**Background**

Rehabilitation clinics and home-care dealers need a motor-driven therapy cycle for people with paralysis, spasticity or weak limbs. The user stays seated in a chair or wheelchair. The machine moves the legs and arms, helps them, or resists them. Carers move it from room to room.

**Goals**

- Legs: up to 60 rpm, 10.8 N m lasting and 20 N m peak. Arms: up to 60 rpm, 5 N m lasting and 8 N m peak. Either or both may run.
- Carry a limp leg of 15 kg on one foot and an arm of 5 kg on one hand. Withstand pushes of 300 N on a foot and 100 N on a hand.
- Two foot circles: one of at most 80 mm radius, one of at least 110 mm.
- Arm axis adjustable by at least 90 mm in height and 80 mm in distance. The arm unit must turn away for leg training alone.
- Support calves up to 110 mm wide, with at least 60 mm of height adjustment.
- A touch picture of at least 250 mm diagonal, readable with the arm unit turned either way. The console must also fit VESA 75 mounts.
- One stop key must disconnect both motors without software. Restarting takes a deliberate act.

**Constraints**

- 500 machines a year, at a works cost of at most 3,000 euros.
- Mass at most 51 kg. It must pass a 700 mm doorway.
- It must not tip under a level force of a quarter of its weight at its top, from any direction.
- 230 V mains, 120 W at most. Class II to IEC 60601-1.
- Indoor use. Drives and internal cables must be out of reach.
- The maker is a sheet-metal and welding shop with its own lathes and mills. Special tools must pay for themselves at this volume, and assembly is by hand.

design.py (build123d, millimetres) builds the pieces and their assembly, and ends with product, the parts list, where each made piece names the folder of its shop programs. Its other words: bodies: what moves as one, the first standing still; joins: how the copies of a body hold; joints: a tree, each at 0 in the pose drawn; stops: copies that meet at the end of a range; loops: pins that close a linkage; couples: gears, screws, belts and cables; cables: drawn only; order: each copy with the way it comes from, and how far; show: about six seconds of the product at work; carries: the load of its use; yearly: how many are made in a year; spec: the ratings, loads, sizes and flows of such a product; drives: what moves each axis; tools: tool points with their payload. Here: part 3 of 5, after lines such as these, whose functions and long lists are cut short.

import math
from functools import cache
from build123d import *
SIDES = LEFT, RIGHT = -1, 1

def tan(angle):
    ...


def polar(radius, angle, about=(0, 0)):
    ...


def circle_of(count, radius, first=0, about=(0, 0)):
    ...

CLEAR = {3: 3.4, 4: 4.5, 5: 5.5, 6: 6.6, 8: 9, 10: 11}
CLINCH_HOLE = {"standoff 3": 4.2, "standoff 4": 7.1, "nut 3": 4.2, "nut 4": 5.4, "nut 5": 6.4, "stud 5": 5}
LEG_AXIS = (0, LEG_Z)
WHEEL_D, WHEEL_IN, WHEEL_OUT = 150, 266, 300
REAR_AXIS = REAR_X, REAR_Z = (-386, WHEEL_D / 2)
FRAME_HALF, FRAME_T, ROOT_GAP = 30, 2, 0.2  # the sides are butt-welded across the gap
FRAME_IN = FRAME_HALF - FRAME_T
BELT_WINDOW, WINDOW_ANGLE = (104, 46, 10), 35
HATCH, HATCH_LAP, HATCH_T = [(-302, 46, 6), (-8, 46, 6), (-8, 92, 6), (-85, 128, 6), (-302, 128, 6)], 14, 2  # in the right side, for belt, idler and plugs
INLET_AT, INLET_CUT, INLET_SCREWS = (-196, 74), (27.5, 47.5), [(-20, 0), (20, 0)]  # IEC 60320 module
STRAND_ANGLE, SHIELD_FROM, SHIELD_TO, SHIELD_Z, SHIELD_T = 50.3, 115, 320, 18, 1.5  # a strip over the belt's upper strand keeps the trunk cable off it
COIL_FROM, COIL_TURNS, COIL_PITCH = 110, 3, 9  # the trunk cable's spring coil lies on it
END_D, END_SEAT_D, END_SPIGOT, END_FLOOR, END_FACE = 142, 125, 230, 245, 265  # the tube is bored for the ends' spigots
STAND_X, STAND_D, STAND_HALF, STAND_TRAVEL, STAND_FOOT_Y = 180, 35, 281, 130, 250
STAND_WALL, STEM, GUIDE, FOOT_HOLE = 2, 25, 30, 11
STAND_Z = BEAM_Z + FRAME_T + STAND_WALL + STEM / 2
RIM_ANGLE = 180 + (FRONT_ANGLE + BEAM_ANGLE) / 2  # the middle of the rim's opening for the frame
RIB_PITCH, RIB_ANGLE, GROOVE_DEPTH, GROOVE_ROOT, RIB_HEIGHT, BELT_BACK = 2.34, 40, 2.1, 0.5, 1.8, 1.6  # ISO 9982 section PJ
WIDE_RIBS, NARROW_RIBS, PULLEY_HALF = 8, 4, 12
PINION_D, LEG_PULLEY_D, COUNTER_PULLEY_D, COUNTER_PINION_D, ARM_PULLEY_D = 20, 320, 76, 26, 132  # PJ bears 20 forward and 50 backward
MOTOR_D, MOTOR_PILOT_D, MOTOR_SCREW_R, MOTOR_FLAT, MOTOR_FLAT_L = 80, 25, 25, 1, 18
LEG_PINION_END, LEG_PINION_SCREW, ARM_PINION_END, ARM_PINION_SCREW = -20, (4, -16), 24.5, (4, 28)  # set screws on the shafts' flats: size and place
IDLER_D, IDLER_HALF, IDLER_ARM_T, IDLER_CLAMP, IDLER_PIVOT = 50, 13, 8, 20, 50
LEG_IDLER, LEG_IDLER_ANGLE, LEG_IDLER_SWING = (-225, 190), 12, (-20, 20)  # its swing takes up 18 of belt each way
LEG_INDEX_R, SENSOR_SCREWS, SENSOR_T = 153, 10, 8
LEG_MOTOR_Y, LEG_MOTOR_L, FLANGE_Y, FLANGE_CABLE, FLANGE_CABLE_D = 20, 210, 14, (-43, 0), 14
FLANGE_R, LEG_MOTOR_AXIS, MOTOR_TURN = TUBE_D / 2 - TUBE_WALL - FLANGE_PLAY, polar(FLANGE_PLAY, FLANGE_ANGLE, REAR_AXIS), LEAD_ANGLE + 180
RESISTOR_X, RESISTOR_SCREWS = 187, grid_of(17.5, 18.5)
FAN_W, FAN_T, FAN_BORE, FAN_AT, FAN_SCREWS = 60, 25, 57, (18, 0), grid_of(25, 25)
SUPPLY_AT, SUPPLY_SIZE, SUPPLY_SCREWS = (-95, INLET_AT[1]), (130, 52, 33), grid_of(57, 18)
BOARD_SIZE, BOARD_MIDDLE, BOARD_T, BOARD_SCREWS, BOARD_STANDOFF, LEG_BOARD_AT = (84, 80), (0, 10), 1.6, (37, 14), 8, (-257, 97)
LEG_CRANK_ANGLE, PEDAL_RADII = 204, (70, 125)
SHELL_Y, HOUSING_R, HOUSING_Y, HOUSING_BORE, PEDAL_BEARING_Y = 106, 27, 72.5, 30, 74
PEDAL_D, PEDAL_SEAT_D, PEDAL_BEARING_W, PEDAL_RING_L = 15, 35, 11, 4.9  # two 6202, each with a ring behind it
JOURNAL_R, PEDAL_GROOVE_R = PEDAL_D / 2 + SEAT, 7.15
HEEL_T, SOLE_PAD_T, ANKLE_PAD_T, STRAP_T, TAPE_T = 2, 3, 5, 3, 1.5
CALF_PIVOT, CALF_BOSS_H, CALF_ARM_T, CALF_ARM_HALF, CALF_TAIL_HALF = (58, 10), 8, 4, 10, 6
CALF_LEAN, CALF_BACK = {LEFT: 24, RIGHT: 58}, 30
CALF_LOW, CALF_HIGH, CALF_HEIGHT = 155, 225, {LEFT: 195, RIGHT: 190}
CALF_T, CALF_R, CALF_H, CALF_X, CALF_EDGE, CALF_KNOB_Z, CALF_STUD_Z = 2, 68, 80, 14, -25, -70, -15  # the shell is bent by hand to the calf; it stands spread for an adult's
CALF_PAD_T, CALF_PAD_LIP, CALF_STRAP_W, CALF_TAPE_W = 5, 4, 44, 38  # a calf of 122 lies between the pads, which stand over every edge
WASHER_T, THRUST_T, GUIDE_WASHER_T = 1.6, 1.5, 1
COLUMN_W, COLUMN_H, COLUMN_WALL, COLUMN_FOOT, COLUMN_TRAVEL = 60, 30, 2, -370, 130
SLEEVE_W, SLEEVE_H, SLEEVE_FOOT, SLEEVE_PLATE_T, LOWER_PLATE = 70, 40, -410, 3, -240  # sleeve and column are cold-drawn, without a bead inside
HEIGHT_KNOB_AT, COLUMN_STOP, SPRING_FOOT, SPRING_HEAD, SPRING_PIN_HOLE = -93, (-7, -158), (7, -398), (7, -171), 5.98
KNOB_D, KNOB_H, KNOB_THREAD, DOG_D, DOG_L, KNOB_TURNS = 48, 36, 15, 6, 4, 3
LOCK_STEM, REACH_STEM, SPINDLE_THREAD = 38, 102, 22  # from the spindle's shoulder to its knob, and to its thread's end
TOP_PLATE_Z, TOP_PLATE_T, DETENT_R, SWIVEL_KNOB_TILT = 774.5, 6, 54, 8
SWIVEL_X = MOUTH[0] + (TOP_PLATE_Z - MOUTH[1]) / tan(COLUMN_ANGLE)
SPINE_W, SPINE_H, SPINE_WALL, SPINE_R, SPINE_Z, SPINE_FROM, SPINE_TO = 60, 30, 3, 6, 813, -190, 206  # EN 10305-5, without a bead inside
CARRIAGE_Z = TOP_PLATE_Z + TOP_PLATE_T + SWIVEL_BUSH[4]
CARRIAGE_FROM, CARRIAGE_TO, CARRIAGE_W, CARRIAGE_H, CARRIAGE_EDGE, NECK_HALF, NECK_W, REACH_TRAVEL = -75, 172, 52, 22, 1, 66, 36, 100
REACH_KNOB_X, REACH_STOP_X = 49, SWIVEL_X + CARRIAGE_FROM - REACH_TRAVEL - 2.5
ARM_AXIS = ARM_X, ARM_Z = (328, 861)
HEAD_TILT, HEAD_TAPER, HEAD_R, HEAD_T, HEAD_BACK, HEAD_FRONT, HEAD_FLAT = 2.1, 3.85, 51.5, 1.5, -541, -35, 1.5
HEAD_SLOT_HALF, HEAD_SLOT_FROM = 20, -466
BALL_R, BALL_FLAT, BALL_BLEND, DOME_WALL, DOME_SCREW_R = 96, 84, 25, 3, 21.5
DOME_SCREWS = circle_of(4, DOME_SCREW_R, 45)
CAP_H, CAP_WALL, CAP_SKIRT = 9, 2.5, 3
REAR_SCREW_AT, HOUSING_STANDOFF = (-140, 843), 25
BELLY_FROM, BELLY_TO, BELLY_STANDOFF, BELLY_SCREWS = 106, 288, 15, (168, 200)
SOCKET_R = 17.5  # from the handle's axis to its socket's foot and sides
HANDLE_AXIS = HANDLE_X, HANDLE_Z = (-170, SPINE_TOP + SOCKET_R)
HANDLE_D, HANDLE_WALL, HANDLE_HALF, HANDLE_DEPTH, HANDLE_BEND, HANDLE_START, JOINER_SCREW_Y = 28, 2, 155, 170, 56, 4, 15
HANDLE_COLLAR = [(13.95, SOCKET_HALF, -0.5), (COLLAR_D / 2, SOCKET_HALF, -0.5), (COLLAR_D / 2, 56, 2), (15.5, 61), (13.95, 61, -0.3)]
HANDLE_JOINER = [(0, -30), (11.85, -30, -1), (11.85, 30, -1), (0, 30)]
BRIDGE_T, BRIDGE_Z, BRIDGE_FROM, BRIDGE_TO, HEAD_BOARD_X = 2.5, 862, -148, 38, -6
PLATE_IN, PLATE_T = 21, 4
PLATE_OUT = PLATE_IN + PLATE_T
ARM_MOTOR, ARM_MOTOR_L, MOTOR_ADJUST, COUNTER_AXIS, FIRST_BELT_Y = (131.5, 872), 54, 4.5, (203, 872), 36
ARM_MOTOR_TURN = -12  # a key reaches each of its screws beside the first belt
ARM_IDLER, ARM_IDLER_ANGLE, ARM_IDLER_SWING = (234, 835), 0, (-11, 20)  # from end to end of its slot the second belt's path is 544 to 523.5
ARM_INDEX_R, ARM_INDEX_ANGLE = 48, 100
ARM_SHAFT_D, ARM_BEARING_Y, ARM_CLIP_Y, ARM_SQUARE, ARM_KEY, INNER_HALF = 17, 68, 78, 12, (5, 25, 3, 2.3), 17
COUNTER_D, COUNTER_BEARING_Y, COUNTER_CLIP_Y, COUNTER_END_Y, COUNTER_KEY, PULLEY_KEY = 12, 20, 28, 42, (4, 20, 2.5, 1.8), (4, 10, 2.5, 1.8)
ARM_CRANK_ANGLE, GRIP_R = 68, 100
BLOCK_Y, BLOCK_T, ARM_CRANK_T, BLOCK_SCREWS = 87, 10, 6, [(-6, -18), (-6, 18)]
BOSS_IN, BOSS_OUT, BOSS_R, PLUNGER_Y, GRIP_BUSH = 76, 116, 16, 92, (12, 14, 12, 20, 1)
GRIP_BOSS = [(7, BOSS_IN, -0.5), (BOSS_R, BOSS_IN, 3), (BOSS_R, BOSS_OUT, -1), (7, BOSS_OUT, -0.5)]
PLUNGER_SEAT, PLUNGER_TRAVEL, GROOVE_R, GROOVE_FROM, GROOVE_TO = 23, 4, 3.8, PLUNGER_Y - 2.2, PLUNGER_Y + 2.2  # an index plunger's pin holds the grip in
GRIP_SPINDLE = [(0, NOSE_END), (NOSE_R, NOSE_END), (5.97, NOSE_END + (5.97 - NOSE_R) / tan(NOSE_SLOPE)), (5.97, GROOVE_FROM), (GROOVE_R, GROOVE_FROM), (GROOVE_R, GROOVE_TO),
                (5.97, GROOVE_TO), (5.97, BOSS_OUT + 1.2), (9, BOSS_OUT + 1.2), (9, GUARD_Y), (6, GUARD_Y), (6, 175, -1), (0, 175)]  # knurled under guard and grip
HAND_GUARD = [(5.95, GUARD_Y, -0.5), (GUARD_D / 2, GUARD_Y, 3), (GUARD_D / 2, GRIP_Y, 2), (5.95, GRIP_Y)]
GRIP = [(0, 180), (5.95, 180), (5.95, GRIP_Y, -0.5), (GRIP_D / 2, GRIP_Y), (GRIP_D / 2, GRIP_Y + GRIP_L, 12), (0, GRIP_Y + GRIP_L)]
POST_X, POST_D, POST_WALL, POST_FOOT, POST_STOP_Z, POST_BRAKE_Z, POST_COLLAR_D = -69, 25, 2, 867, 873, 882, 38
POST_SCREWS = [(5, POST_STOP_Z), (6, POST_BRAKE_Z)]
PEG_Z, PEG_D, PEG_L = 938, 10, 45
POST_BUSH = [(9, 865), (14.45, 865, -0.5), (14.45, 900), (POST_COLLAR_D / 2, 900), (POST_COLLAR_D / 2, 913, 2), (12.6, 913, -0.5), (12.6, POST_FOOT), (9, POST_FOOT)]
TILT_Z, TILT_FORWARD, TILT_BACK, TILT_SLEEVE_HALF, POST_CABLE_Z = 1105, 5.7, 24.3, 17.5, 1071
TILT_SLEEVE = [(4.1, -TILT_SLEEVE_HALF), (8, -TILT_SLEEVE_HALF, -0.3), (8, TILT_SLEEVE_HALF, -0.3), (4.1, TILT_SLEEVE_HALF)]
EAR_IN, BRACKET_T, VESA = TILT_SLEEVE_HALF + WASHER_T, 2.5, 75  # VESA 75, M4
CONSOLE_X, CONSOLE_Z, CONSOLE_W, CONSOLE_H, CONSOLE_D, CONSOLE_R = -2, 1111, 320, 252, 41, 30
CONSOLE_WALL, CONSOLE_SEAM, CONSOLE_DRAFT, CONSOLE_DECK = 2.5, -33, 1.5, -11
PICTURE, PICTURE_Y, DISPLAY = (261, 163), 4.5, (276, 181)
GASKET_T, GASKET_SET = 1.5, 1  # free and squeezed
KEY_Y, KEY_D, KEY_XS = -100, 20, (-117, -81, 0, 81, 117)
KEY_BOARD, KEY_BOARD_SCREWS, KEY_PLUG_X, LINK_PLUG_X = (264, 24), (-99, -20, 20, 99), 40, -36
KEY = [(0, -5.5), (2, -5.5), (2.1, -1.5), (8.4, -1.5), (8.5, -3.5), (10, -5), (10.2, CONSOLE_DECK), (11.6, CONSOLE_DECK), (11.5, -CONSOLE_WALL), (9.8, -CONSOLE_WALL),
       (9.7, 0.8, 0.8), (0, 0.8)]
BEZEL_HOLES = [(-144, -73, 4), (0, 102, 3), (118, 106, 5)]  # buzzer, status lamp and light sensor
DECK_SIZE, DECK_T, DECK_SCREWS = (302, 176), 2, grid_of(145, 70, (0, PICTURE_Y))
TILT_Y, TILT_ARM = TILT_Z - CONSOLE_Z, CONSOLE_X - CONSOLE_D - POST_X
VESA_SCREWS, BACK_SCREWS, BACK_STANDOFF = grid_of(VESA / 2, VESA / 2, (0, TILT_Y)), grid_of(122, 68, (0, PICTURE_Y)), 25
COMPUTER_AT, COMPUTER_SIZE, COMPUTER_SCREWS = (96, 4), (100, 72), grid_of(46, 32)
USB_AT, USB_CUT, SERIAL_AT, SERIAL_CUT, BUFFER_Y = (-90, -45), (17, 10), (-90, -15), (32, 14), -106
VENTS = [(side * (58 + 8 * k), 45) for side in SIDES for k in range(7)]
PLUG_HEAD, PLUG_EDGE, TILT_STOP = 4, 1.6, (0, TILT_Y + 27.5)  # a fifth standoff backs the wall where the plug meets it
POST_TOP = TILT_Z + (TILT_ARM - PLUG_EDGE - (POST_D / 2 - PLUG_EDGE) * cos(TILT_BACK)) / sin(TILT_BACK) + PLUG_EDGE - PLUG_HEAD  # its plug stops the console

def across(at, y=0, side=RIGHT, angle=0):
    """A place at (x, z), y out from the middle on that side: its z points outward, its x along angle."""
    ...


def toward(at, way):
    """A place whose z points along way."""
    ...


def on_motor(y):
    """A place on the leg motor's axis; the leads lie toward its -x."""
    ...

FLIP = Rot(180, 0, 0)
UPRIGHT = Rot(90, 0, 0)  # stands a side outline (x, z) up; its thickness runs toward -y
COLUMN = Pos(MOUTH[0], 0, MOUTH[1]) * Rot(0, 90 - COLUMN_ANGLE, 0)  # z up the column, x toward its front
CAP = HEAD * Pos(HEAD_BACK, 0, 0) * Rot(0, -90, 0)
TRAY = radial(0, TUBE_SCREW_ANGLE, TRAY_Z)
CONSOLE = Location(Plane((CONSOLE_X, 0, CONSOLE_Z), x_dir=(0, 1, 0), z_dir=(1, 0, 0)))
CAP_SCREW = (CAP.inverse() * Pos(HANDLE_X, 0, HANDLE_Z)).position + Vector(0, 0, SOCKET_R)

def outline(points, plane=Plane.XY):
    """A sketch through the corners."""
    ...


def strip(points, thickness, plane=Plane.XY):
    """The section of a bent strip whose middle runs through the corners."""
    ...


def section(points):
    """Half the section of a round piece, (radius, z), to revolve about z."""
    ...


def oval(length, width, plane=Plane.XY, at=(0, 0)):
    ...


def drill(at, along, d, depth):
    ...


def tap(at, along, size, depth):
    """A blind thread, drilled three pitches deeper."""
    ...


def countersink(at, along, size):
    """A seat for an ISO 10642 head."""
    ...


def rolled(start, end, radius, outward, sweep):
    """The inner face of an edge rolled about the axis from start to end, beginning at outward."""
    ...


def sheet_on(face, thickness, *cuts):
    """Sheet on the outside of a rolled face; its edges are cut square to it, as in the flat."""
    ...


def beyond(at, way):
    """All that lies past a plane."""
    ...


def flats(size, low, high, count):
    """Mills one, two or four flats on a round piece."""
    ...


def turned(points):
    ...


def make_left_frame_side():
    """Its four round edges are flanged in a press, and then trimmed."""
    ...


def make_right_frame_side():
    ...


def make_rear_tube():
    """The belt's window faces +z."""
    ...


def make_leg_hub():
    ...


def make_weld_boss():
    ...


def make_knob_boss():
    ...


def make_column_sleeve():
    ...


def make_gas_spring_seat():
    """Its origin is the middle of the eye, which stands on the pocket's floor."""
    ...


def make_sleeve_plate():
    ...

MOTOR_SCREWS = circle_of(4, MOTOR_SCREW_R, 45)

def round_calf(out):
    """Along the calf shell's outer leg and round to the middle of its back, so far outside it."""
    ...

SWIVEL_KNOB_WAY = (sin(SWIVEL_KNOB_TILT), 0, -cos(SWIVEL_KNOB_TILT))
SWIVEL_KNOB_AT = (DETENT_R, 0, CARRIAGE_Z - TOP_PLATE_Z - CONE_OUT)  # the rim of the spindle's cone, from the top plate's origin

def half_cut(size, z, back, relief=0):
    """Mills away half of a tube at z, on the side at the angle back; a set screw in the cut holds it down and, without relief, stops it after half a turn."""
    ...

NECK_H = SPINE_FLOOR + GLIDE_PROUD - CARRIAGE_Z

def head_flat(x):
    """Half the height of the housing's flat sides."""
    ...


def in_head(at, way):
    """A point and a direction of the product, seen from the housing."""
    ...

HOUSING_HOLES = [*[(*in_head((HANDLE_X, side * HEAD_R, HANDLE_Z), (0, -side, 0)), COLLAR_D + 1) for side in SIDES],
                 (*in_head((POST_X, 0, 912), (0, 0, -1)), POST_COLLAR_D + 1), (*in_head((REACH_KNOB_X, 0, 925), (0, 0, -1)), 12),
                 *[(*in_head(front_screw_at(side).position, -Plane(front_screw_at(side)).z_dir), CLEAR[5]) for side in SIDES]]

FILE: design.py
def make_head_housing():
    """Its origin is the ball's middle; x runs along its axis."""
    inner, back, front = HEAD_R - HEAD_T, HEAD_BACK - 10, HEAD_FRONT + 10
    ends = [beyond((HEAD_BACK, 0, 0), (-1, 0, 0)), beyond((HEAD_FRONT, 0, 0), (1, 0, 0))]
    slot = Solid.extrude(outline([(HEAD_SLOT_FROM, -HEAD_SLOT_HALF, 10), (0, -HEAD_SLOT_HALF), (0, HEAD_SLOT_HALF), (HEAD_SLOT_FROM, HEAD_SLOT_HALF, 10)]).face(), (0, 0, -120))
    seam = Solid.make_box(600, 0.2, 120, Plane((-600, -0.1, -120)))
    with BuildPart() as housing:
        for side in SIDES:
            extrude(outline([(x, up * head_flat(x)) for x, up in ((HEAD_BACK, -1), (HEAD_FRONT, -1), (HEAD_FRONT, 1), (HEAD_BACK, 1))], Plane.XZ.offset(-side * inner)), -side * HEAD_T)
        add(sheet_on(rolled((back, 0, head_flat(back)), (front, 0, head_flat(front)), inner, (0, 1, 0), 180), HEAD_T, *ends))
        for side in SIDES:
            add(sheet_on(rolled((back, 0, -head_flat(back)), (front, 0, -head_flat(front)), inner, (0, side, 0), -side * 90), HEAD_T, *ends, slot, seam))
        drill(*in_head((REAR_SCREW_AT[0], -60, REAR_SCREW_AT[1]), (0, 1, 0)), 5, 120)
        for at, way, d in HOUSING_HOLES:
            drill(at, way, d, 45)
    return housing.part


def dome_outside():
    with BuildPart() as body:
        Sphere(BALL_R, arc_size1=0, align=None)
        split(bisect_by=Plane.XY.offset(BALL_FLAT), keep=Keep.BOTTOM)
        fillet(body.faces().sort_by(Axis.Z)[-1].edges(), BALL_BLEND)
    return body.part


@cache
def make_dome():
    """Its notch, toward -x, lies round the housing."""
    outside, gap = dome_outside(), HEAD_R + 0.5
    with BuildPart() as room:
        Sphere(BALL_R - DOME_WALL)
        split(bisect_by=Plane.XY.offset(BALL_FLAT - DOME_WALL), keep=Keep.BOTTOM)
        fillet(room.faces().sort_by(Axis.Z)[-1].edges(), BALL_BLEND - DOME_WALL)
    with BuildPart() as neck:
        for side in SIDES:
            start, end = (Vector(x, side * head_flat(x), 0) for x in (-110, -20))
            add(Solid.make_cylinder(gap, (end - start).length, Plane(start, z_dir=end - start)))
        extrude(outline([(x, up * head_flat(x)) for x, up in ((-110, -1), (-20, -1), (-20, 1), (-110, 1))]), gap, both=True)
        split(bisect_by=Plane.YZ.offset(HEAD_FRONT + 1), keep=Keep.BOTTOM)
    with BuildPart() as dome:
        add(outside)
        add(room.part, mode=Mode.SUBTRACT)
        add(neck.part, mode=Mode.SUBTRACT)
        drill((0, 0, 0), (0, 0, 1), ARM_SHAFT_D + 5, BALL_R)
        for x, y in DOME_SCREWS:
            drill((x, y, 0), (0, 0, 1), CLEAR[3], BALL_R)
    return dome.part


def cap_outside():
    with BuildPart() as body:
        extrude(oval(2 * (HEAD_R + HEAD_FLAT), 2 * HEAD_R), CAP_H, taper=3)
        fillet(body.faces().sort_by(Axis.Z)[-1].edges(), 7)
    return body.part


def cap_well():
    return Solid.make_cone(4.2, 4.7, 40, Plane((CAP_SCREW.X, 0, CAP_SCREW.Z + CAP_WALL)))


def make_end_cap():
    outside, skirt = cap_outside(), HEAD_R - HEAD_T - 0.3
    with BuildPart() as room:
        extrude(oval(2 * (skirt - 1.5 + HEAD_FLAT), 2 * (skirt - 1.5), Plane.XY.offset(-CAP_SKIRT)), CAP_SKIRT + CAP_H - CAP_WALL, taper=2)
        fillet(room.faces().sort_by(Axis.Z)[-1].edges(), 5)
    with BuildPart() as cap:
        add(outside)
        extrude(oval(2 * (skirt + HEAD_FLAT), 2 * skirt), -CAP_SKIRT, taper=2)
        add(room.part, mode=Mode.SUBTRACT)
        foot = CAP_SCREW - Vector(0, 0, 1)  # a hollow boss down to the handle's socket
        add(Solid.make_cone(6.2, 6.6, CAP_H - CAP_SCREW.Z, Plane(foot)))
        add([cap_well(), CAP.inverse() * beyond((HANDLE_X - SOCKET_R, 0, HANDLE_Z), (1, 0, 0))], mode=Mode.SUBTRACT)
        drill(foot, (0, 0, 1), CLEAR[4], CAP_WALL + 1)
    return cap.part


def make_belly_strip():
    with BuildPart() as belly:
        with BuildSketch():
            with Locations(((BELLY_TO - BELLY_FROM) / 2, 0)):
                RectangleRounded(BELLY_TO - BELLY_FROM, 2 * HEAD_SLOT_HALF - 2, 4)
            with Locations(*[(x - BELLY_FROM, 0) for x in BELLY_SCREWS]):
                Circle(CLEAR[4] / 2, mode=Mode.SUBTRACT)
        extrude(amount=HEAD_T)
    return belly.part


def make_handle_half():
    """Its origin lies on the socket's axis, in the middle of the head."""
    with BuildPart() as half:
        with BuildLine() as path:
            FilletPolyline((0, HANDLE_START), (0, HANDLE_HALF), (-HANDLE_DEPTH, HANDLE_HALF), (-HANDLE_DEPTH, 0), radius=HANDLE_BEND)
        with BuildSketch(Plane.XZ.offset(-HANDLE_START)):
            Circle(HANDLE_D / 2)
            Circle(HANDLE_D / 2 - HANDLE_WALL, mode=Mode.SUBTRACT)
        sweep(path=path.line)
        for x in (0, -HANDLE_DEPTH):
            drill((x, JOINER_SCREW_Y, 0), (-1, 0, 0), CLEAR[5], HANDLE_D)
    return half.part


def make_handle_collar():
    return turned(HANDLE_COLLAR)


def make_handle_joiner():
    with BuildPart() as joiner:
        revolve(section(HANDLE_JOINER), Axis.Z)
        for side in SIDES:
            tap((-12, 0, side * JOINER_SCREW_Y), (1, 0, 0), 5, 13)
    return joiner.part


# ---------------------------------------------------------------- arm cranks and grips

def make_crank_block():
    with BuildPart() as block:
        with BuildSketch():
            add(outline([(-15, -26, 8), (3, -26, 6), (15, -12, 6), (15, 12, 6), (3, 26, 6), (-15, 26, 8)]))
            Rectangle(ARM_SQUARE, ARM_SQUARE, mode=Mode.SUBTRACT)
            with Locations(*BLOCK_SCREWS):
                Circle(5 / 2, mode=Mode.SUBTRACT)
        extrude(amount=BLOCK_T)
    return block.part


def make_arm_crank():
    with BuildPart() as crank:
        with BuildSketch():
            add(outline([(-15, -26, 8), (2, -26, 7), (10, -15, 6), (GRIP_R, -15), (GRIP_R, 15), (10, 15, 6), (2, 26, 7), (-15, 26, 8)]))
            with Locations((GRIP_R, 0)):
                Circle(BOSS_R + 6)
                Circle(BOSS_R + 0.1, mode=Mode.SUBTRACT)
            Circle(CLEAR[6] / 2, mode=Mode.SUBTRACT)
            with Locations(*BLOCK_SCREWS):
                Circle(CLEAR[5] / 2, mode=Mode.SUBTRACT)
        extrude(amount=ARM_CRANK_T)
    return crank.part


def make_grip_boss():
    with BuildPart() as boss:
        revolve(section(GRIP_BOSS), Axis.Z)
        drill((0, 0, PLUNGER_Y), (0, 1, 0), 8, BOSS_R)
    return boss.part


def make_grip_spindle():
    return turned(GRIP_SPINDLE)


def make_hand_guard():
    return turned(HAND_GUARD)


def make_grip():
    return turned(GRIP)


# ---------------------------------------------------------------- post and console

def make_post_bush():
    with BuildPart() as bush:
        revolve(section(POST_BUSH), Axis.Z)
        for size, z in POST_SCREWS:
            drill((0, 0, z), (-1, 0, 0), CLEAR[size], 20)
    return bush.part


def make_screen_post():
    with BuildPart() as post:
        with BuildSketch():
            Circle(POST_D / 2)
            Circle(POST_D / 2 - POST_WALL, mode=Mode.SUBTRACT)
        extrude(amount=POST_TOP - POST_FOOT)
        half_cut(5, POST_STOP_Z - POST_FOOT, 90)
        drill((0, -POST_D, TILT_Z - POST_FOOT), (0, 1, 0), 16, 2 * POST_D)
        drill((0, 0, POST_CABLE_Z - POST_FOOT), (1, 0, 0), 12, POST_D)
        drill((0, -POST_D, PEG_Z - POST_FOOT), (0, 1, 0), CLEAR[5], 2 * POST_D)
    return post.part


def make_tilt_sleeve():
    return turned(TILT_SLEEVE)


def make_screen_bracket():
    """Its origin lies on the tilt axis, which is z; x points to the console."""
    ear, base, half = EAR_IN + BRACKET_T / 2, TILT_ARM - BRACKET_T / 2, VESA / 2 + 8
    tangent = TILT_ARM - 2 * BRACKET_T
    with BuildPart() as bracket:
        extrude(strip([(tangent - 1, ear), (base, ear, 1.5 * BRACKET_T), (base, ear + 8)], BRACKET_T, Plane.XZ), half, both=True)
        extrude(outline([(tangent, -half), (tangent, half), (8, half, 6), (-13, 14, 10), (-13, -14, 10), (8, -half, 6)], Plane.XY.offset(EAR_IN)), BRACKET_T)
        extrude(outline([(-half, ear + 6), (half, ear + 6), (half, half, 6), (-half, half, 6)], Plane.YZ.offset(TILT_ARM)), -BRACKET_T)
        drill((0, 0, EAR_IN), (0, 0, 1), 8.2, BRACKET_T)
        for side in SIDES:
            drill((TILT_ARM, side * VESA / 2, VESA / 2), (-1, 0, 0), 5, BRACKET_T)
    return bracket.part


def console_rim(inset, z):
    with BuildSketch(Plane.XY.offset(z)) as rim:
        RectangleRounded(CONSOLE_W - 2 * inset, CONSOLE_H - 2 * inset, CONSOLE_R - inset)
    return rim.sketch


def console_body(inset, face, edge):
    """A drafted tub from the seam to the face at that z, with its edge rounded."""
    with BuildPart() as body:
        extrude(console_rim(inset, CONSOLE_SEAM), face - CONSOLE_SEAM, taper=CONSOLE_DRAFT)
        fillet(body.faces().sort_by(Axis.Z)[-1 if face > CONSOLE_SEAM else 0].edges(), edge)
    return body.part


def front_outside():
    return console_body(0, 0, 5)


def make_console_front():
    outside, room = front_outside(), console_body(CONSOLE_WALL, -CONSOLE_WALL, 5 - CONSOLE_WALL)
    with BuildPart() as front:
        add(outside)
        add(room, mode=Mode.SUBTRACT)
        extrude(console_rim(1.3, CONSOLE_SEAM), 2.2, mode=Mode.SUBTRACT)
        with BuildSketch():
            with Locations((0, PICTURE_Y)):
                RectangleRounded(*PICTURE, 1)
            with Locations(*[(x, KEY_Y) for x in KEY_XS]):
                Circle(KEY_D / 2)
            for x, y, d in BEZEL_HOLES:
                with Locations((x, y)):
                    Circle(d / 2)
        extrude(amount=-CONSOLE_WALL, mode=Mode.SUBTRACT)
        for x, y in DECK_SCREWS + [(x, KEY_Y) for x in KEY_BOARD_SCREWS]:  # screw bosses
            add(Solid.make_cone(2.9, 3.05, -CONSOLE_DECK - CONSOLE_WALL, Plane((x, y, CONSOLE_DECK))))
            drill((x, y, CONSOLE_DECK), (0, 0, 1), 2.3, -CONSOLE_DECK - CONSOLE_WALL + 0.4)
    return front.part


BACK_SEAT = CONSOLE_DECK - BACK_STANDOFF - CONSOLE_WALL


def back_outside():
    tub = console_body(0, -CONSOLE_D, 5)
    with BuildPart() as body:
        add(tub)
        for x, y in BACK_SCREWS:
            drill((x, y, BACK_SEAT), (0, 0, -1), 9, 5)
    return body.part


def make_console_back():
    outside, room = console_body(0, -CONSOLE_D, 5), console_body(CONSOLE_WALL, CONSOLE_WALL - CONSOLE_D, 5 - CONSOLE_WALL)
    with BuildPart() as back:
        add(outside)
        extrude(console_rim(1.45, CONSOLE_SEAM), 2)
        extrude(console_rim(CONSOLE_WALL, CONSOLE_SEAM), 2, mode=Mode.SUBTRACT)
        add(room, mode=Mode.SUBTRACT)
        with BuildSketch(Plane.XY.offset(-CONSOLE_D)):
            with Locations(*VESA_SCREWS):
                Circle(7.6 / 2)
            with Locations((0, POST_CABLE_Z - CONSOLE_Z)):
                Circle(12 / 2)
            with Locations(*VENTS):
                SlotOverall(26, 3, rotation=90)
            for at, size in ((USB_AT, USB_CUT), (SERIAL_AT, SERIAL_CUT)):
                with Locations(at):
                    RectangleRounded(*size, 1)
        extrude(amount=CONSOLE_WALL, mode=Mode.SUBTRACT)
        for x, y in BACK_SCREWS:
            add(Solid.make_cylinder(7, CONSOLE_WALL, Plane((x, y, BACK_SEAT))))
            drill((x, y, BACK_SEAT), (0, 0, -1), 9, 5)
            drill((x, y, BACK_SEAT), (0, 0, 1), 5, CONSOLE_WALL)
        add(Solid.make_cylinder(3.5, CONSOLE_WALL, Plane((*TILT_STOP, BACK_SEAT))))
        drill((*TILT_STOP, BACK_SEAT), (0, 0, 1), 4, CONSOLE_WALL)
    return back.part


def make_display_gasket():
    with BuildPart() as gasket:
        with BuildSketch():
            RectangleRounded(*DISPLAY, 3)
            RectangleRounded(PICTURE[0] + 2, PICTURE[1] + 2, 2, mode=Mode.SUBTRACT)
        extrude(amount=GASKET_T)
    return gasket.part


DECK_COMPUTER_HOLES = [(COMPUTER_AT[0] + x, COMPUTER_AT[1] + y) for x, y in COMPUTER_SCREWS]


def make_console_deck():
    with BuildPart() as deck:
        with BuildSketch():
            with Locations((0, PICTURE_Y)):
                RectangleRounded(*DECK_SIZE, 5)
            for holes, d in ((DECK_SCREWS, CLEAR[3]), ([*VESA_SCREWS, *BACK_SCREWS, TILT_STOP], CLINCH_HOLE["standoff 4"]), (DECK_COMPUTER_HOLES, CLINCH_HOLE["standoff 3"])):
                with Locations(*holes):
                    Circle(d / 2, mode=Mode.SUBTRACT)
            with Locations((0, 60)):  # the display's lead passes here
                RectangleRounded(50, 24, 5, mode=Mode.SUBTRACT)
        extrude(amount=DECK_T)
    return deck.part


@cache
def make_key():
    return turned(KEY)


def make_key_board():
    with BuildPart() as board:
        with BuildSketch():
            RectangleRounded(*KEY_BOARD, 2)
            with Locations(*[(x, 0) for x in KEY_BOARD_SCREWS]):
                Circle(3.2 / 2, mode=Mode.SUBTRACT)
        extrude(amount=BOARD_T)
    return board.part


# ---------------------------------------------------------------- standard parts

BUTTON_HEAD = {3: (5.7, 1.65, 2), 4: (7.6, 2.2, 2.5), 5: (9.5, 2.75, 3), 6: (10.5, 3.3, 4), 8: (14, 4.4, 5)}  # ISO 7380: diameter, height, key
BEARINGS = {6001: (12, 17.1, 28, 8), 6003: (17, 22.8, 35, 10), 6004: (20, 27, 42, 12), 6202: (PEDAL_D, 21.4, PEDAL_SEAT_D, PEDAL_BEARING_W)}  # bore, inner ring, outside, width
CIRCLIPS = {12: (11.5, 1, 1.8, 3.3), 15: (2 * PEDAL_GROOVE_R, 1, 2.2, 3.6), 17: (16.2, 1, 2.3, 3.8), 20: (19, 1.2, 2.6, 4)}  # DIN 471: groove, thickness, back, lugs
SHOULDER_SCREWS = {8: (10, 6, 11, 13, 5.5, 4), 12: (20, 10, 16, 18, 8, 6)}  # ISO 7379: shoulder, thread, its length, head, its height, key
STANDOFF_KEY, STANDOFF_STUD = {4: 7, 5: 8}, 8
LOCK_NUTS = {5: (8, 4.7, 7.5, 6.2), 8: (13, 6.8, 12.2, 9.2)}  # ISO 7040: key, its height, collar, height in all
CLINCH_NUTS = {3: (6.3, 1.5), 4: (7.9, 2), 5: (8.7, 2)}
DISC_SPRING_T, DISC_SPRING_FREE, DISC_SPRING_SET, LARGE_WASHER_T = 0.9, 1.25, 1, 2


def hexagon(key, low, high, mode=Mode.ADD):
    with BuildSketch(Plane.XY.offset(low)) as six:
        RegularPolygon(key / 2, 6, major_radius=False)
    extrude(six.sketch, high - low, mode=mode)


def socketed(points, key, low, high):
    with BuildPart() as screw:
        revolve(section(points), Axis.Z)
        hexagon(key, low, high, Mode.SUBTRACT)
    return screw.part


def shank(size, length):
    return [(0, -length), (size / 2, -length, -0.1 * size)]


@cache
def make_button_screw(size, length):
    d, height, key = BUTTON_HEAD[size]
    return socketed([*shank(size, length), (size / 2, 0), (d / 2, 0), (d / 2, 0.2 * height), (0.36 * d, height, 0.8 * height), (0, height)], key, 0.3 * height, height)


def make_cap_screw(size, length):
    return socketed([*shank(size, length), (size / 2, 0), (0.75 * size + 0.5, 0), (0.75 * size + 0.5, size, -0.5), (0, size)], 0.75 * size, size / 2, size)


@cache
def make_sunk_screw(size, length):
    return socketed([*shank(size, length), (size / 2, -0.62 * size), (1.12 * size, 0), (0, 0)], 0.6 * size, -0.45 * size, 0)


def make_set_screw(size, length):
    return socketed([*shank(size, length), (size / 2, 0), (0, 0)], size / 2, -size / 2, 0)


def make_brake_screw():
    return socketed([(0, 0), (1.75, 0), (1.75, 1.5), (3, 1.5, -0.5), (3, 8), (0, 8)], 3, 5.5, 8)


def make_shoulder_screw(d):
    length, size, thread, head, height, key = SHOULDER_SCREWS[d]
    top = length + height
    return socketed([*shank(size, thread), (size / 2, 0), (d / 2, 0), (d / 2, length), (head / 2, length), (head / 2, top, -0.5), (0, top)], key, top - 0.6 * height, top)


@cache
def make_tapping_screw():
    return turned([(0, -9.5), (0.3, -9.5), (1.45, -7.2), (1.45, 0), (2.75, 0), (2.75, 2.4, 1), (0, 2.4)])


@cache
def make_fan_screw():
    return turned([(0, -9.5), (0.5, -9.5), (2.4, -5.7), (2.4, 0), (4.55, 0), (4.55, 4, 1.7), (0, 4)])


def make_lock_nut(size):
    key, flats_high, collar, height = LOCK_NUTS[size]
    with BuildPart() as nut:
        hexagon(key, 0, flats_high)
        revolve(section([(0, flats_high), (collar / 2, flats_high), (collar / 2, height, size / 8), (0, height)]), Axis.Z)
        drill((0, 0, 0), (0, 0, 1), size, height)
    return nut.part


@cache
def make_ring(bore, outside, length):
    return turned([(bore / 2, 0), (outside / 2, 0), (outside / 2, length), (bore / 2, length)])


@cache
def make_pin(d, length):
    return turned([(0, 0), (d / 2, 0, -0.05 * d), (d / 2, length, -0.05 * d), (0, length)])


def make_inner_ring(number):
    bore, inner, _, width = BEARINGS[number]
    return turned([(bore / 2, 0, width / 18), (inner / 2, 0), (inner / 2, width), (bore / 2, width, width / 18)])


def make_outer_ring(number):
    _, inner, outside, width = BEARINGS[number]
    return make_ring(inner + 0.6, outside, width)


@cache
def make_circlip(d):
    groove, thickness, back, lugs = CIRCLIPS[d]
    with BuildPart() as clip:
        with BuildSketch():
            with Locations((0, 0.2 * back)):
                Circle(groove / 2 + 0.8 * back)
            with Locations((0, -groove / 2)):
                RectangleRounded(3 * lugs, 2 * lugs - 1, 1)
            Circle(groove / 2, mode=Mode.SUBTRACT)
            Rectangle(0.9 * lugs, d, align=(Align.CENTER, Align.MAX), mode=Mode.SUBTRACT)
        extrude(amount=thickness)
    return clip.part


def make_parallel_key(key):
    with BuildPart() as part:
        extrude(oval(key[1], key[0]), key[0])
    return part.part


def make_clinch_standoff(size, length):
    return make_ring(size, CLINCH_HOLE[f"standoff {size}"], length)


def make_weld_standoff():
    return turned([(0, 0), (2.5, 0), (2.5, BOARD_STANDOFF), (1.5, BOARD_STANDOFF), (1.5, 2), (0, 2)])


def make_clinch_stud(length):
    return turned([(0, 0), (2.5, 0), (2.5, length, -0.6), (0, length)])


def make_clinch_nut(size):
    hole, (d, height) = CLINCH_HOLE[f"nut {size}"], CLINCH_NUTS[size]
    return turned([(size / 2, -0.9), (hole / 2, -0.9), (hole / 2, 0), (d / 2, 0), (d / 2, height), (size / 2, height)])


@cache
def make_hex_standoff(size, length, stud):
    """It stands on z = 0; its foot has a stud or a second thread."""
    with BuildPart() as standoff:
        hexagon(STANDOFF_KEY[size], 0, length)
        drill((0, 0, length), (0, 0, -1), size, 2.5 * size)
        if stud:
            revolve(section([*shank(size, STANDOFF_STUD), (size / 2, 0), (0, 0)]), Axis.Z)
        else:
            drill((0, 0, 0), (0, 0, 1), size, 2.5 * size)
    return standoff.part


@cache
def make_rivet(grip):
    return turned([(0, -grip - 2.4), (3.5, -grip - 2.4, 2.3), (3.5, -grip), (2, -grip), (2, 0), (3.5, 0), (3.5, 2.4, 2.3), (0, 2.4)])


def make_rivet_nut():
    return turned([(4, -16.5), (FOOT_HOLE / 2, -16.5, -0.4), (FOOT_HOLE / 2, 0), (8, 0), (8, 1.5), (4.5, 1.5), (4.5, -8.5), (4, -8.5)])


@cache
def make_disc_spring():
    rise = DISC_SPRING_FREE - DISC_SPRING_T
    return turned([(8, 0), (8, DISC_SPRING_T), (4.1, DISC_SPRING_FREE), (4.1, rise)])


@cache
def make_flanged_bush(bore, outside, length, flange, thickness):
    return turned([(bore / 2, thickness - length), (outside / 2, thickness - length, -0.4), (outside / 2, 0), (flange / 2, 0), (flange / 2, thickness), (bore / 2, thickness, -0.3)])


def make_plunger_body():
    with BuildPart() as body:
        revolve(section([*shank(8, 15), (4, 0), (0, 0)]), Axis.Z)
        hexagon(10, 0, 5)
        drill((0, 0, 5), (0, 0, -1), 4.06, 20)
    return body.part


def make_plunger_pin():
    tip = -15 - PLUNGER_TRAVEL
    return turned([(0, tip), (2, tip, -0.3), (2, 5.3), (5.6, 5.3), (5.6, 11, 5), (9, 15, 2), (9, 19.5, 3), (0, 22.3)])


def make_hook_tape(size):
    with BuildPart() as tape:
        block(*size, TAPE_T)
    return tape.part


def make_calf_hook_tape():
    with BuildPart() as tape:
        extrude(strip([(CALF_EDGE + 5, 2 * CALF_R + TAPE_T / 2), *round_calf(TAPE_T / 2)], TAPE_T), CALF_TAPE_W / 2, both=True)
    return tape.part


CLIP_Z = 5


@cache
def make_cable_clip():
    """The cable runs along x, CLIP_Z above the clip's foot."""
    with BuildPart() as clip:
        block(16, 16, 1.3)
        extrude(strip([(-4.4, 1), (-4.4, 9.4, 2), (4.4, 9.4, 2), (4.4, 4)], 1.3, Plane.YZ), 5, both=True)
    return clip.part


def make_foot_stud():
    return turned([(0, -2), (14, -2), (14, 0), (4, 0), (4, 20, -0.8), (0, 20)])


def make_foot_rubber():
    return turned([(0, -10), (13.4, -10, 1), (15, 0), (14, 0), (14, -2), (0, -2)])


def make_buffer():
    return turned([(0, -3), (4.2, -3), (5, 0), (0, 0)])


def make_tube_plug(d, wall):
    inside = d / 2 - wall
    return turned([(inside - 2, -13), (inside, -13, -1), (inside, 0), (d / 2, 0), (d / 2, PLUG_HEAD, PLUG_EDGE), (0, PLUG_HEAD), (0, 0), (inside - 2, 0)])


def make_hole_plug(d, head, panel):
    r = d / 2 - 0.05
    return turned([(r - 1.2, -5), (r - 0.4, -5), (r + 0.35, -panel - 0.6), (r, -panel), (r, 0), (head / 2, 0), (head / 2, 1.5, 1), (0, 1.5), (0, 0), (r - 1.2, 0)])


def make_grommet(wall):
    return turned([(4, -wall - 2, 0.8), (7.5, -wall - 2, 0.8), (7.5, -wall), (6, -wall), (6, 0), (7.5, 0), (7.5, 2, 0.8), (4, 2, 0.8)])


def make_tube_grommet(d, wall, hole, bore):
    """A grommet as it lies in a tube's wall, on +x."""
    with BuildPart() as grommet:
        add(Solid.make_cylinder(0.625 * hole, d, Plane.YZ))
        add(Pos(0, 0, -hole) * make_ring(d - 2 * wall - 3, d + 3, 2 * hole), mode=Mode.INTERSECT)
        add(Pos(0, 0, -hole) * make_ring(d - 2 * wall, d, 2 * hole) - Solid.make_cylinder(hole / 2, d, Plane.YZ), mode=Mode.SUBTRACT)
        drill((0, 0, 0), (1, 0, 0), bore, d)
    return grommet.part


def make_post_peg():
    return turned([(0, 12), (2.5, 12), (2.5, 0), (PEG_D / 2, 0), (PEG_D / 2, PEG_L, 2), (0, PEG_L)])


@cache
def make_knob():
    return turned([(0, KNOB_THREAD), (5, KNOB_THREAD), (5, 0), (9, 0), (10, 4, 3), (KNOB_D / 2, 8, 15), (KNOB_D / 2, KNOB_H - 3, 13), (0, KNOB_H)])


@cache
def make_calf_knob():
    with BuildPart() as knob:
        revolve(section([*shank(5, 10), (2.5, 0), (12, 0, 1), (12, 10, 3), (0, 10)]), Axis.Z)
        for x, y in circle_of(6, 14):
            drill((x, y, 0), (0, 0, 1), 8, 10)
    return knob.part


WHEEL_HUB_Y, WHEEL_FACE_Y = END_FACE + SHOULDER_SCREWS[12][0], WHEEL_OUT - 3


def make_wheel():
    tread, hub = WHEEL_D / 2, END_FACE + 0.2
    return turned([(6.05, hub), (12, hub), (12, 284), (tread - 9, 284), (tread - 9, WHEEL_IN), (tread, WHEEL_IN, 2), (tread, WHEEL_OUT - 14, 6), (tread - 6, WHEEL_OUT, 3),
                   (tread - 11, WHEEL_OUT), (tread - 14, WHEEL_FACE_Y), (11, WHEEL_FACE_Y, -2), (11, WHEEL_HUB_Y - 0.2), (6.05, WHEEL_HUB_Y - 0.2)])

SPRING_EYE, SPRING_NECK, SPRING_BODY, SPRING_ROD = 12, 16, 180, 175


def spring_eye():
    with BuildSketch() as eye:
        Circle(SPRING_EYE / 2)
        Rectangle(SPRING_NECK, 0.8 * SPRING_EYE, align=(Align.MIN, Align.CENTER))
        Circle(6.1 / 2, mode=Mode.SUBTRACT)
    extrude(eye.sketch, 2.8, both=True)


def make_gas_spring_tube():
    with BuildPart() as tube:
        spring_eye()
        add(Solid.make_cylinder(15 / 2, SPRING_BODY, Plane.YZ.offset(SPRING_NECK)))
        drill((SPRING_NECK + SPRING_BODY, 0, 0), (-1, 0, 0), 6.2, SPRING_BODY - 6)
    return tube.part


def make_gas_spring_rod():
    with BuildPart() as rod:
        spring_eye()
        add(Solid.make_cylinder(6 / 2, SPRING_ROD, Plane.YZ.offset(SPRING_NECK)))
    return rod.part


# ---------------------------------------------------------------- motors, belts and electrics

LEG_MOTOR_SHAFT, ARM_MOTOR_SHAFT, ENCODER_L, LEAD_BLOCK = LEG_MOTOR_Y - LEG_PINION_END, COUNTER_END_Y - PLATE_IN, 12, (11, 20, 24)


def make_motor_case(length, shaft_d):
    """Its face lies on z = 0 and its shaft points to -z; the encoder sits under the rear cap."""
    bore, r = shaft_d / 2 + 0.05, MOTOR_D / 2
    with BuildPart() as case:
        revolve(section([(bore, -3), (MOTOR_PILOT_D / 2, -3, -0.5), (MOTOR_PILOT_D / 2, 0), (r, 0, -1), (r, length, -2), (22, length), (22, length + ENCODER_L, 2), (0, length + ENCODER_L),
                         (0, length + 6), (bore, length + 6), (bore, length - 6), (25.5, length - 6), (25.5, 12), (bore, 12)]), Axis.Z)
        add(Solid.make_box(LEAD_BLOCK[0] + 2, *LEAD_BLOCK[1:], Plane((-r - LEAD_BLOCK[0], -LEAD_BLOCK[1] / 2, length - 2 - LEAD_BLOCK[2]))))
        for x, y in MOTOR_SCREWS:
            drill((x, y, 0), (0, 0, 1), 5, 10)
    return case.part


def make_motor_rotor(length, shaft, shaft_d):
    r = shaft_d / 2
    with BuildPart() as rotor:
        revolve(section([(0, -shaft), (r, -shaft, -0.5), (r, 12.1), (25, 12.1), (25, length - 16), (12, length - 16), (12, length - 6.1), (r, length - 6.1), (r, length + 5),
                         (0, length + 5)]), Axis.Z)
        flats(2 * (r - MOTOR_FLAT), -shaft, MOTOR_FLAT_L - shaft, 1)
    return rotor.part


def make_idler_hub():
    return turned([(3.1, -IDLER_HALF), (9, -IDLER_HALF), (9, -PULLEY_HALF - 0.1), (8, -PULLEY_HALF - 0.1), (8, PULLEY_HALF + 0.1), (9, PULLEY_HALF + 0.1), (9, IDLER_HALF), (3.1, IDLER_HALF)])


def make_idler_roller():
    return turned([(8.05, -PULLEY_HALF), (IDLER_D / 2, -PULLEY_HALF, -0.5), (IDLER_D / 2, PULLEY_HALF, -0.5), (8.05, PULLEY_HALF)])


IDLER_R = -IDLER_D / 2 - BELT_BACK  # negative: it runs on the belt's back
LEG_BELT = [(LEG_MOTOR_AXIS, PINION_D / 2), (LEG_IDLER, IDLER_R), (LEG_AXIS, LEG_PULLEY_D / 2)]
FIRST_BELT = [(ARM_MOTOR, PINION_D / 2), (COUNTER_AXIS, COUNTER_PULLEY_D / 2)]
SECOND_BELT = [(COUNTER_AXIS, COUNTER_PINION_D / 2), (ARM_IDLER, IDLER_R), (ARM_AXIS, ARM_PULLEY_D / 2)]


def belt_normals(wheels):
    """The outward direction of each straight run, from a wheel to the next counter-clockwise."""
    return [math.degrees(math.atan2(b[1] - a[1], b[0] - a[0]) - math.acos((ra - rb) / math.dist(a, b))) for (a, ra), (b, rb) in zip(wheels, wheels[1:] + wheels[:1])]


def belt_path(wheels):
    normals = belt_normals(wheels)
    with BuildLine() as path:
        for k, (at, r) in enumerate(wheels):
            following, r_following = wheels[(k + 1) % len(wheels)]
            wrap = (normals[k] - normals[k - 1]) % math.copysign(360, r)
            Line(polar(r, normals[k], at), polar(r_following, normals[k], following))
            ThreePointArc(*[polar(r, normals[k] - share * wrap, at) for share in (1, 0.5, 0)])
    return Wire(path.edges())


def make_belt(wheels, ribs):
    """A ribbed belt in x and z of the product."""
    (at, r), normal, half = wheels[0], belt_normals(wheels)[0], ribs * RIB_PITCH / 2
    root = GROOVE_ROOT / 2 + GROOVE_DEPTH * tan(RIB_ANGLE / 2) - 0.02
    rib = ((0, -root), (-RIB_HEIGHT, RIB_HEIGHT * tan(RIB_ANGLE / 2) - root), (-RIB_HEIGHT, root - RIB_HEIGHT * tan(RIB_ANGLE / 2)), (0, root))
    ribbed = [(out, (k - (ribs - 1) / 2) * RIB_PITCH + z) for k in range(ribs) for out, z in rib]
    start = Plane(polar(r, normal, at), x_dir=polar(1, normal), z_dir=polar(1, normal - 90))
    with BuildPart() as belt:
        sweep(outline([(BELT_BACK, -half), (0, -half), *ribbed, (0, half), (BELT_BACK, half)], start), belt_path(wheels), binormal=None, is_frenet=False)
    return belt.part


def block(x, y, z, at=(0, 0, 0), mode=Mode.ADD):
    """A box that stands on that point."""
    add(Solid.make_box(x, y, z, Plane((at[0] - x / 2, at[1] - y / 2, at[2]))), mode=mode)


SENSOR_W = 14


def make_hall_sensor():
    with BuildPart() as sensor:
        with BuildSketch():
            RectangleRounded(SENSOR_W, 2 * SENSOR_SCREWS + 8, 2)
            with Locations((0, -SENSOR_SCREWS), (0, SENSOR_SCREWS)):
                Circle(3 / 2, mode=Mode.SUBTRACT)
        extrude(amount=SENSOR_T)
    return sensor.part


GLAND_L, MAINS_GLAND, OUTPUT_GLAND = 6, (0, 26), (8, 17)  # across the supply's ends, and above its foot


def make_supply():
    """A closed plastic case; the mains lead enters at +x, the 24 V lead leaves at -x."""
    length, width, height = SUPPLY_SIZE
    with BuildPart() as supply:
        with BuildSketch():
            RectangleRounded(length, width, 4)
        extrude(amount=height)
        chamfer(supply.faces().sort_by(Axis.Z)[-1].edges(), 2)
        for side, at in ((1, MAINS_GLAND), (-1, OUTPUT_GLAND)):
            add(Solid.make_cylinder(4, GLAND_L, Plane((side * length / 2, *at), z_dir=(side, 0, 0))))
        for x, y in SUPPLY_SCREWS:
            drill((x, y, 0), (0, 0, 1), 3, 6)
    return supply.part


RESISTOR_BODY, RESISTOR_FOOT, RESISTOR_LEAD, SWITCH_LEAD = (66, 27, 26), (66, 48, 3.7), (39, 0, 14), (33, 8, 14)


def make_brake_resistor():
    with BuildPart() as resistor:
        block(*RESISTOR_BODY)
        block(*RESISTOR_FOOT)
        for x, y in RESISTOR_SCREWS:
            drill((x, y, 0), (0, 0, 1), CLEAR[4], RESISTOR_FOOT[2])
        add(Solid.make_cylinder(4, GLAND_L, Plane(RESISTOR_LEAD, z_dir=(-1, 0, 0))))
    return resistor.part


FAN_HUB_D, FAN_FLANGE, FAN_HOLE, FAN_STRUT, FAN_BLADES, FAN_LEAD = 31, 4, 4.3, 3, 7, (26.5, -18)


def make_fan_frame():
    """It blows toward -z."""
    with BuildPart() as frame:
        with BuildSketch(Plane.XY, Plane.XY.offset(FAN_T - FAN_FLANGE)):
            RectangleRounded(FAN_W, FAN_W, 4)
            with Locations(*FAN_SCREWS):
                Circle(FAN_HOLE / 2, mode=Mode.SUBTRACT)
        extrude(amount=FAN_FLANGE)
        add(Solid.make_cylinder(FAN_W / 2 - 0.2, FAN_T))
        drill((0, 0, 0), (0, 0, 1), FAN_BORE, FAN_T)
        with BuildSketch():
            Circle(FAN_HUB_D / 2)
            with PolarLocations((FAN_BORE + FAN_HUB_D) / 4, 3):
                Rectangle((FAN_W - FAN_HUB_D) / 2, FAN_STRUT)
        extrude(amount=FAN_STRUT)
    return frame.part


def make_fan_rotor():
    low, high = FAN_STRUT + 0.4, FAN_T - 0.5
    with BuildPart() as rotor:
        revolve(section([(0, low), (FAN_HUB_D / 2, low), (FAN_HUB_D / 2, high, 1.2), (0, high)]), Axis.Z)
        with Locations((0, 0, (low + high) / 2)), PolarLocations(19.5, FAN_BLADES):
            Box(14, 20, 0.9, rotation=(50, 0, 0))
    return rotor.part


INLET_DEPTH, INLET_HOOD, INLET_SOCKET, INLET_SWITCH, SOCKET_DEPTH = 22, (26, 46, 14), -13.5, 14, 20
INLET_MOUTH = [(-12.3, -8.3), (12.3, -8.3), (12.3, 8.3, -5), (-12.3, 8.3, -5)]  # IEC 60320 C18


def make_mains_inlet():
    with BuildPart() as inlet:
        extrude(outline([(-15.5, -25.75, 2), (15.5, -25.75, 2), (25.35, 0, 5), (15.5, 25.75, 2), (-15.5, 25.75, 2), (-25.35, 0, 5)]), 3)
        with BuildSketch():
            RectangleRounded(INLET_CUT[0] - 0.4, INLET_CUT[1] - 0.4, 2.3)
        extrude(amount=-INLET_DEPTH)
        for x, y in INLET_SCREWS:
            drill((x, y, 0), (0, 0, 1), CLEAR[3], 3)
            countersink((x, y, 3), (0, 0, -1), 3)
        extrude(Pos(0, INLET_SOCKET, 3) * outline(INLET_MOUTH), -16.5, mode=Mode.SUBTRACT)
        block(23, 7, 1, (0, 0.3, 3))  # fuse drawer
        extrude(outline([(-8.8, 3), (8.8, 3), (8.8, 6.5), (0, 4), (-8.8, 4)], Plane.XZ.offset(-INLET_SWITCH)), 6.3, both=True)  # rocker
        block(*INLET_HOOD, (0, 0, -INLET_DEPTH - INLET_HOOD[2]))  # it closes the terminals and clamps the lead
    return inlet.part


CONNECTOR_L, MAINS_PLUG_L, MAINS_PLUG_H = 45, 45, 16


def make_cord_connector():
    with BuildPart() as connector:
        extrude(Pos(0, 0, 3) * outline(INLET_MOUTH), -16.5)
        with BuildSketch(Plane.XY.offset(3)):
            RectangleRounded(28, 19, 4)
        extrude(amount=25)
        add(Solid.make_cone(7, 5, CONNECTOR_L - 28, Plane.XY.offset(28)))
    return connector.part


def make_mains_plug():
    """CEE 7/17; it lies flat, with its cord at the origin."""
    with BuildPart() as plug:
        extrude(outline([(0, -6), (15, -8), (28, -18, 4), (MAINS_PLUG_L, -18), (MAINS_PLUG_L, 18), (28, 18, 4), (15, 8), (0, 6)]), MAINS_PLUG_H)
        for side in SIDES:
            add(Solid.make_cylinder(2.4, 19, Plane((MAINS_PLUG_L, side * 9.5, MAINS_PLUG_H / 2), z_dir=(1, 0, 0))))
    return plug.part


def make_port(cut):
    """A snap-in body behind its flange, which seats on z = 0."""
    with BuildPart() as port:
        with BuildSketch():
            RectangleRounded(cut[0] + 4, cut[1] + 4, 2)
        extrude(amount=1.5)
        with BuildSketch():
            RectangleRounded(cut[0] - 0.4, cut[1] - 0.4, 1.5)
        extrude(amount=-SOCKET_DEPTH)
        for side in SIDES:
            edge, barb = side * cut[0] / 2, -CONSOLE_WALL - 0.1
            extrude(outline([(edge - side, barb), (edge + side * 0.5, barb), (edge - side, barb - 7)], Plane.XZ), 2.5, both=True)
        block(cut[0] - 4.5, cut[1] - 4.5, 9, (0, 0, -7.5), Mode.SUBTRACT)
    return port.part


def make_display():
    with BuildPart() as display:
        block(*DISPLAY, -CONSOLE_DECK - CONSOLE_WALL - GASKET_SET)
        with BuildSketch():
            RectangleRounded(PICTURE[0] - 0.4, PICTURE[1] - 0.4, 1)
        extrude(amount=-CONSOLE_DECK - 0.3)
    return display.part


def make_computer():
    length, width = COMPUTER_SIZE
    with BuildPart() as computer:
        block(length, width, BOARD_T)
        for x in range(-14, 23, 6):  # heat sink
            block(2, 40, 11, (x, 0, BOARD_T))
        block(38, 40, 3, (4, 0, BOARD_T))
        block(10, 52, 10, (5 - length / 2, 0, BOARD_T))  # plugs
        block(20, 8, 10, (-26, width / 2 - 4, BOARD_T))
        for x, y in COMPUTER_SCREWS:
            drill((x, y, 0), (0, 0, 1), 3.2, BOARD_T)
    return computer.part


# ---------------------------------------------------------------- places of the moving links

def leg_angle(side):
    return LEG_CRANK_ANGLE + 90 * (side + 1)


def arm_angle(side):
    return ARM_CRANK_ANGLE + 90 * (side + 1)


def pedal_axis(side):
    return polar(PEDAL_RADII[0], leg_angle(side), LEG_AXIS)


def grip_axis(side):
    return polar(GRIP_R, arm_angle(side), ARM_AXIS)


def shell_at(side):
    return Pos(pedal_axis(side)[0], side * SHELL_Y, pedal_axis(side)[1])


def strap_at(side, strap):
    return shell_at(side) * Pos(strap[0], 0, 0) * Rot(0, 0, 90 - 90 * side)


def calf_pivot_at(side, out):
    """On the calf arm's pivot, so far from the boss toward the disc."""
    return shell_at(side) * across(CALF_PIVOT, CALF_BOSS_H + out, -side)


def calf_arm_at(side):
    return shell_at(side) * Pos(CALF_PIVOT[0], -side * (CALF_BOSS_H + THRUST_T), CALF_PIVOT[1]) * Rot(0, -CALF_LEAN[side], 0)


def calf_at(side):
    return calf_arm_at(side) * Pos(0, 0, CALF_HEIGHT[side])


def calf_wrap_at(side):
    """For the pad, strap and tape, which serve on both sides."""
    return calf_at(side) * Rot(90 - 90 * side, 0, 0)


def plunger_at(side):
    return across(grip_axis(side), PLUNGER_Y, side, arm_angle(side)) * toward((0, PLUNGER_SEAT, 0), (0, 1, 0))


def key_at(shaft, d, key, z=0):
    return shaft * Location(Plane((d / 2 - key[2], 0, z), x_dir=(0, 0, 1), z_dir=(1, 0, 0)))


def behind(x, y, z):
    """A place in the console that faces its back."""
    return CONSOLE * Pos(x, y, z) * FLIP


OUTWARD = Rot(0, 90, 0)  # turns z to x
CALF_STACK = 2 * THRUST_T + CALF_ARM_T
CALF_SPRINGS = [Location(), Pos(0, 0, 2 * DISC_SPRING_SET) * FLIP, Pos(0, 0, 2 * DISC_SPRING_SET)]  # three in series
EAR_OUT = EAR_IN + BRACKET_T
LEG_SHAFT_AT, ARM_SHAFT_AT = across(LEG_AXIS, angle=leg_angle(RIGHT)), across(ARM_AXIS, angle=arm_angle(RIGHT))
COUNTER_AT, LEG_MOTOR_AT, ARM_MOTOR_AT = across(COUNTER_AXIS), on_motor(LEG_MOTOR_Y), across(ARM_MOTOR, -PLATE_IN, LEFT, ARM_MOTOR_TURN)
IDLERS = [(LEG_IDLER, LEG_IDLER_ANGLE), (ARM_IDLER, ARM_IDLER_ANGLE)]
PINION_SCREW_L = 6
IDLER_SPACER_L = FRAME_IN - IDLER_ARM_T - IDLER_HALF
STAND, SWIVEL, TILT_AXIS = Pos(STAND_X, 0, STAND_Z), Pos(SWIVEL_X, 0, TOP_PLATE_Z), (POST_X, TILT_Z)
CARRIAGE, BRIDGE = Pos(SWIVEL_X, 0, CARRIAGE_Z), Pos(POST_X, 0, BRIDGE_Z)
HEIGHT_KNOB = COLUMN * Pos(COLUMN_W / 2, 0, HEIGHT_KNOB_AT) * OUTWARD
SWIVEL_KNOB = SWIVEL * toward(SWIVEL_KNOB_AT, SWIVEL_KNOB_WAY)
REACH_KNOB = Pos(REACH_KNOB_X, 0, CARRIAGE_Z + NECK_H + CARRIAGE_H + DOG_L)
KNOBS = [(HEIGHT_KNOB, LOCK_STEM), (SWIVEL_KNOB, LOCK_STEM), (REACH_KNOB, REACH_STEM)]
LEG_BOARD, ARM_BOARD = across(LEG_BOARD_AT, BOARD_STANDOFF - FRAME_IN), Pos(HEAD_BOARD_X, -BOARD_MIDDLE[1], BRIDGE_Z - BRIDGE_T + BOARD_STANDOFF)
SUPPLY, RESISTOR = across(SUPPLY_AT, -FRAME_HALF, LEFT, 180), TRAY * Pos(RESISTOR_X, 0, 0) * Rot(0, 180, 0)
LEG_SENSOR = across(polar(LEG_INDEX_R, RIM_ANGLE, LEG_AXIS), -FRAME_IN, LEFT, RIM_ANGLE)
ARM_SENSOR = across(polar(ARM_INDEX_R, ARM_INDEX_ANGLE, ARM_AXIS), -PLATE_IN, RIGHT, ARM_INDEX_ANGLE)
INLET, MAINS_PLUG = across(INLET_AT, FRAME_HALF + HATCH_T, RIGHT, 180), Pos(-540, -225, 0) * Rot(0, 0, -90)
COMPUTER = behind(*COMPUTER_AT, CONSOLE_DECK - BOARD_STANDOFF)
BELLY_Z = SPINE_Z - SPINE_H / 2 - BELLY_STANDOFF
HEAD_CLIP, INDEX_LANE = across((268, 902), PLATE_OUT, LEFT), -148
TRUNK_CLIP = across(polar(COIL_FROM, STRAND_ANGLE, REAR_AXIS), -FRAME_IN, LEFT, STRAND_ANGLE + 90)
FRAME_CLIPS = [TRUNK_CLIP, *[across((INDEX_LANE, z), -FRAME_IN, LEFT, 90) for z in (205, 152)]]  # they keep the cables beside the belt


if __name__ == "__main__":
    assembly = Compound(children=[
        UPRIGHT * make_left_frame_side(),  # Left frame side-1
        UPRIGHT * make_right_frame_side(),  # Right frame side-1
        Pos(REAR_X, 0, REAR_Z) * Rot(0, 90 - WINDOW_ANGLE, 0) * make_rear_tube(),  # Rear tube-1
        *[across(LEG_AXIS, 0, side) * make_leg_hub() for side in SIDES],  # Leg hub
        COLUMN * make_column_sleeve(),  # Column sleeve-1
        COLUMN * Pos(SPRING_FOOT[0], 0, SPRING_FOOT[1]) * make_gas_spring_seat(),  # Gas spring seat-1
        *[COLUMN * Pos(0, 0, z) * make_sleeve_plate() for z in (-SLEEVE_PLATE_T, LOWER_PLATE)],  # Sleeve plate
        *[COLUMN * across(at, SLEEVE_H / 2) * make_weld_boss() for at in (COLUMN_STOP, SPRING_FOOT)],  # Weld boss
        COLUMN * Pos(SLEEVE_W / 2, 0, HEIGHT_KNOB_AT) * OUTWARD * make_knob_boss(),  # Column knob boss-1
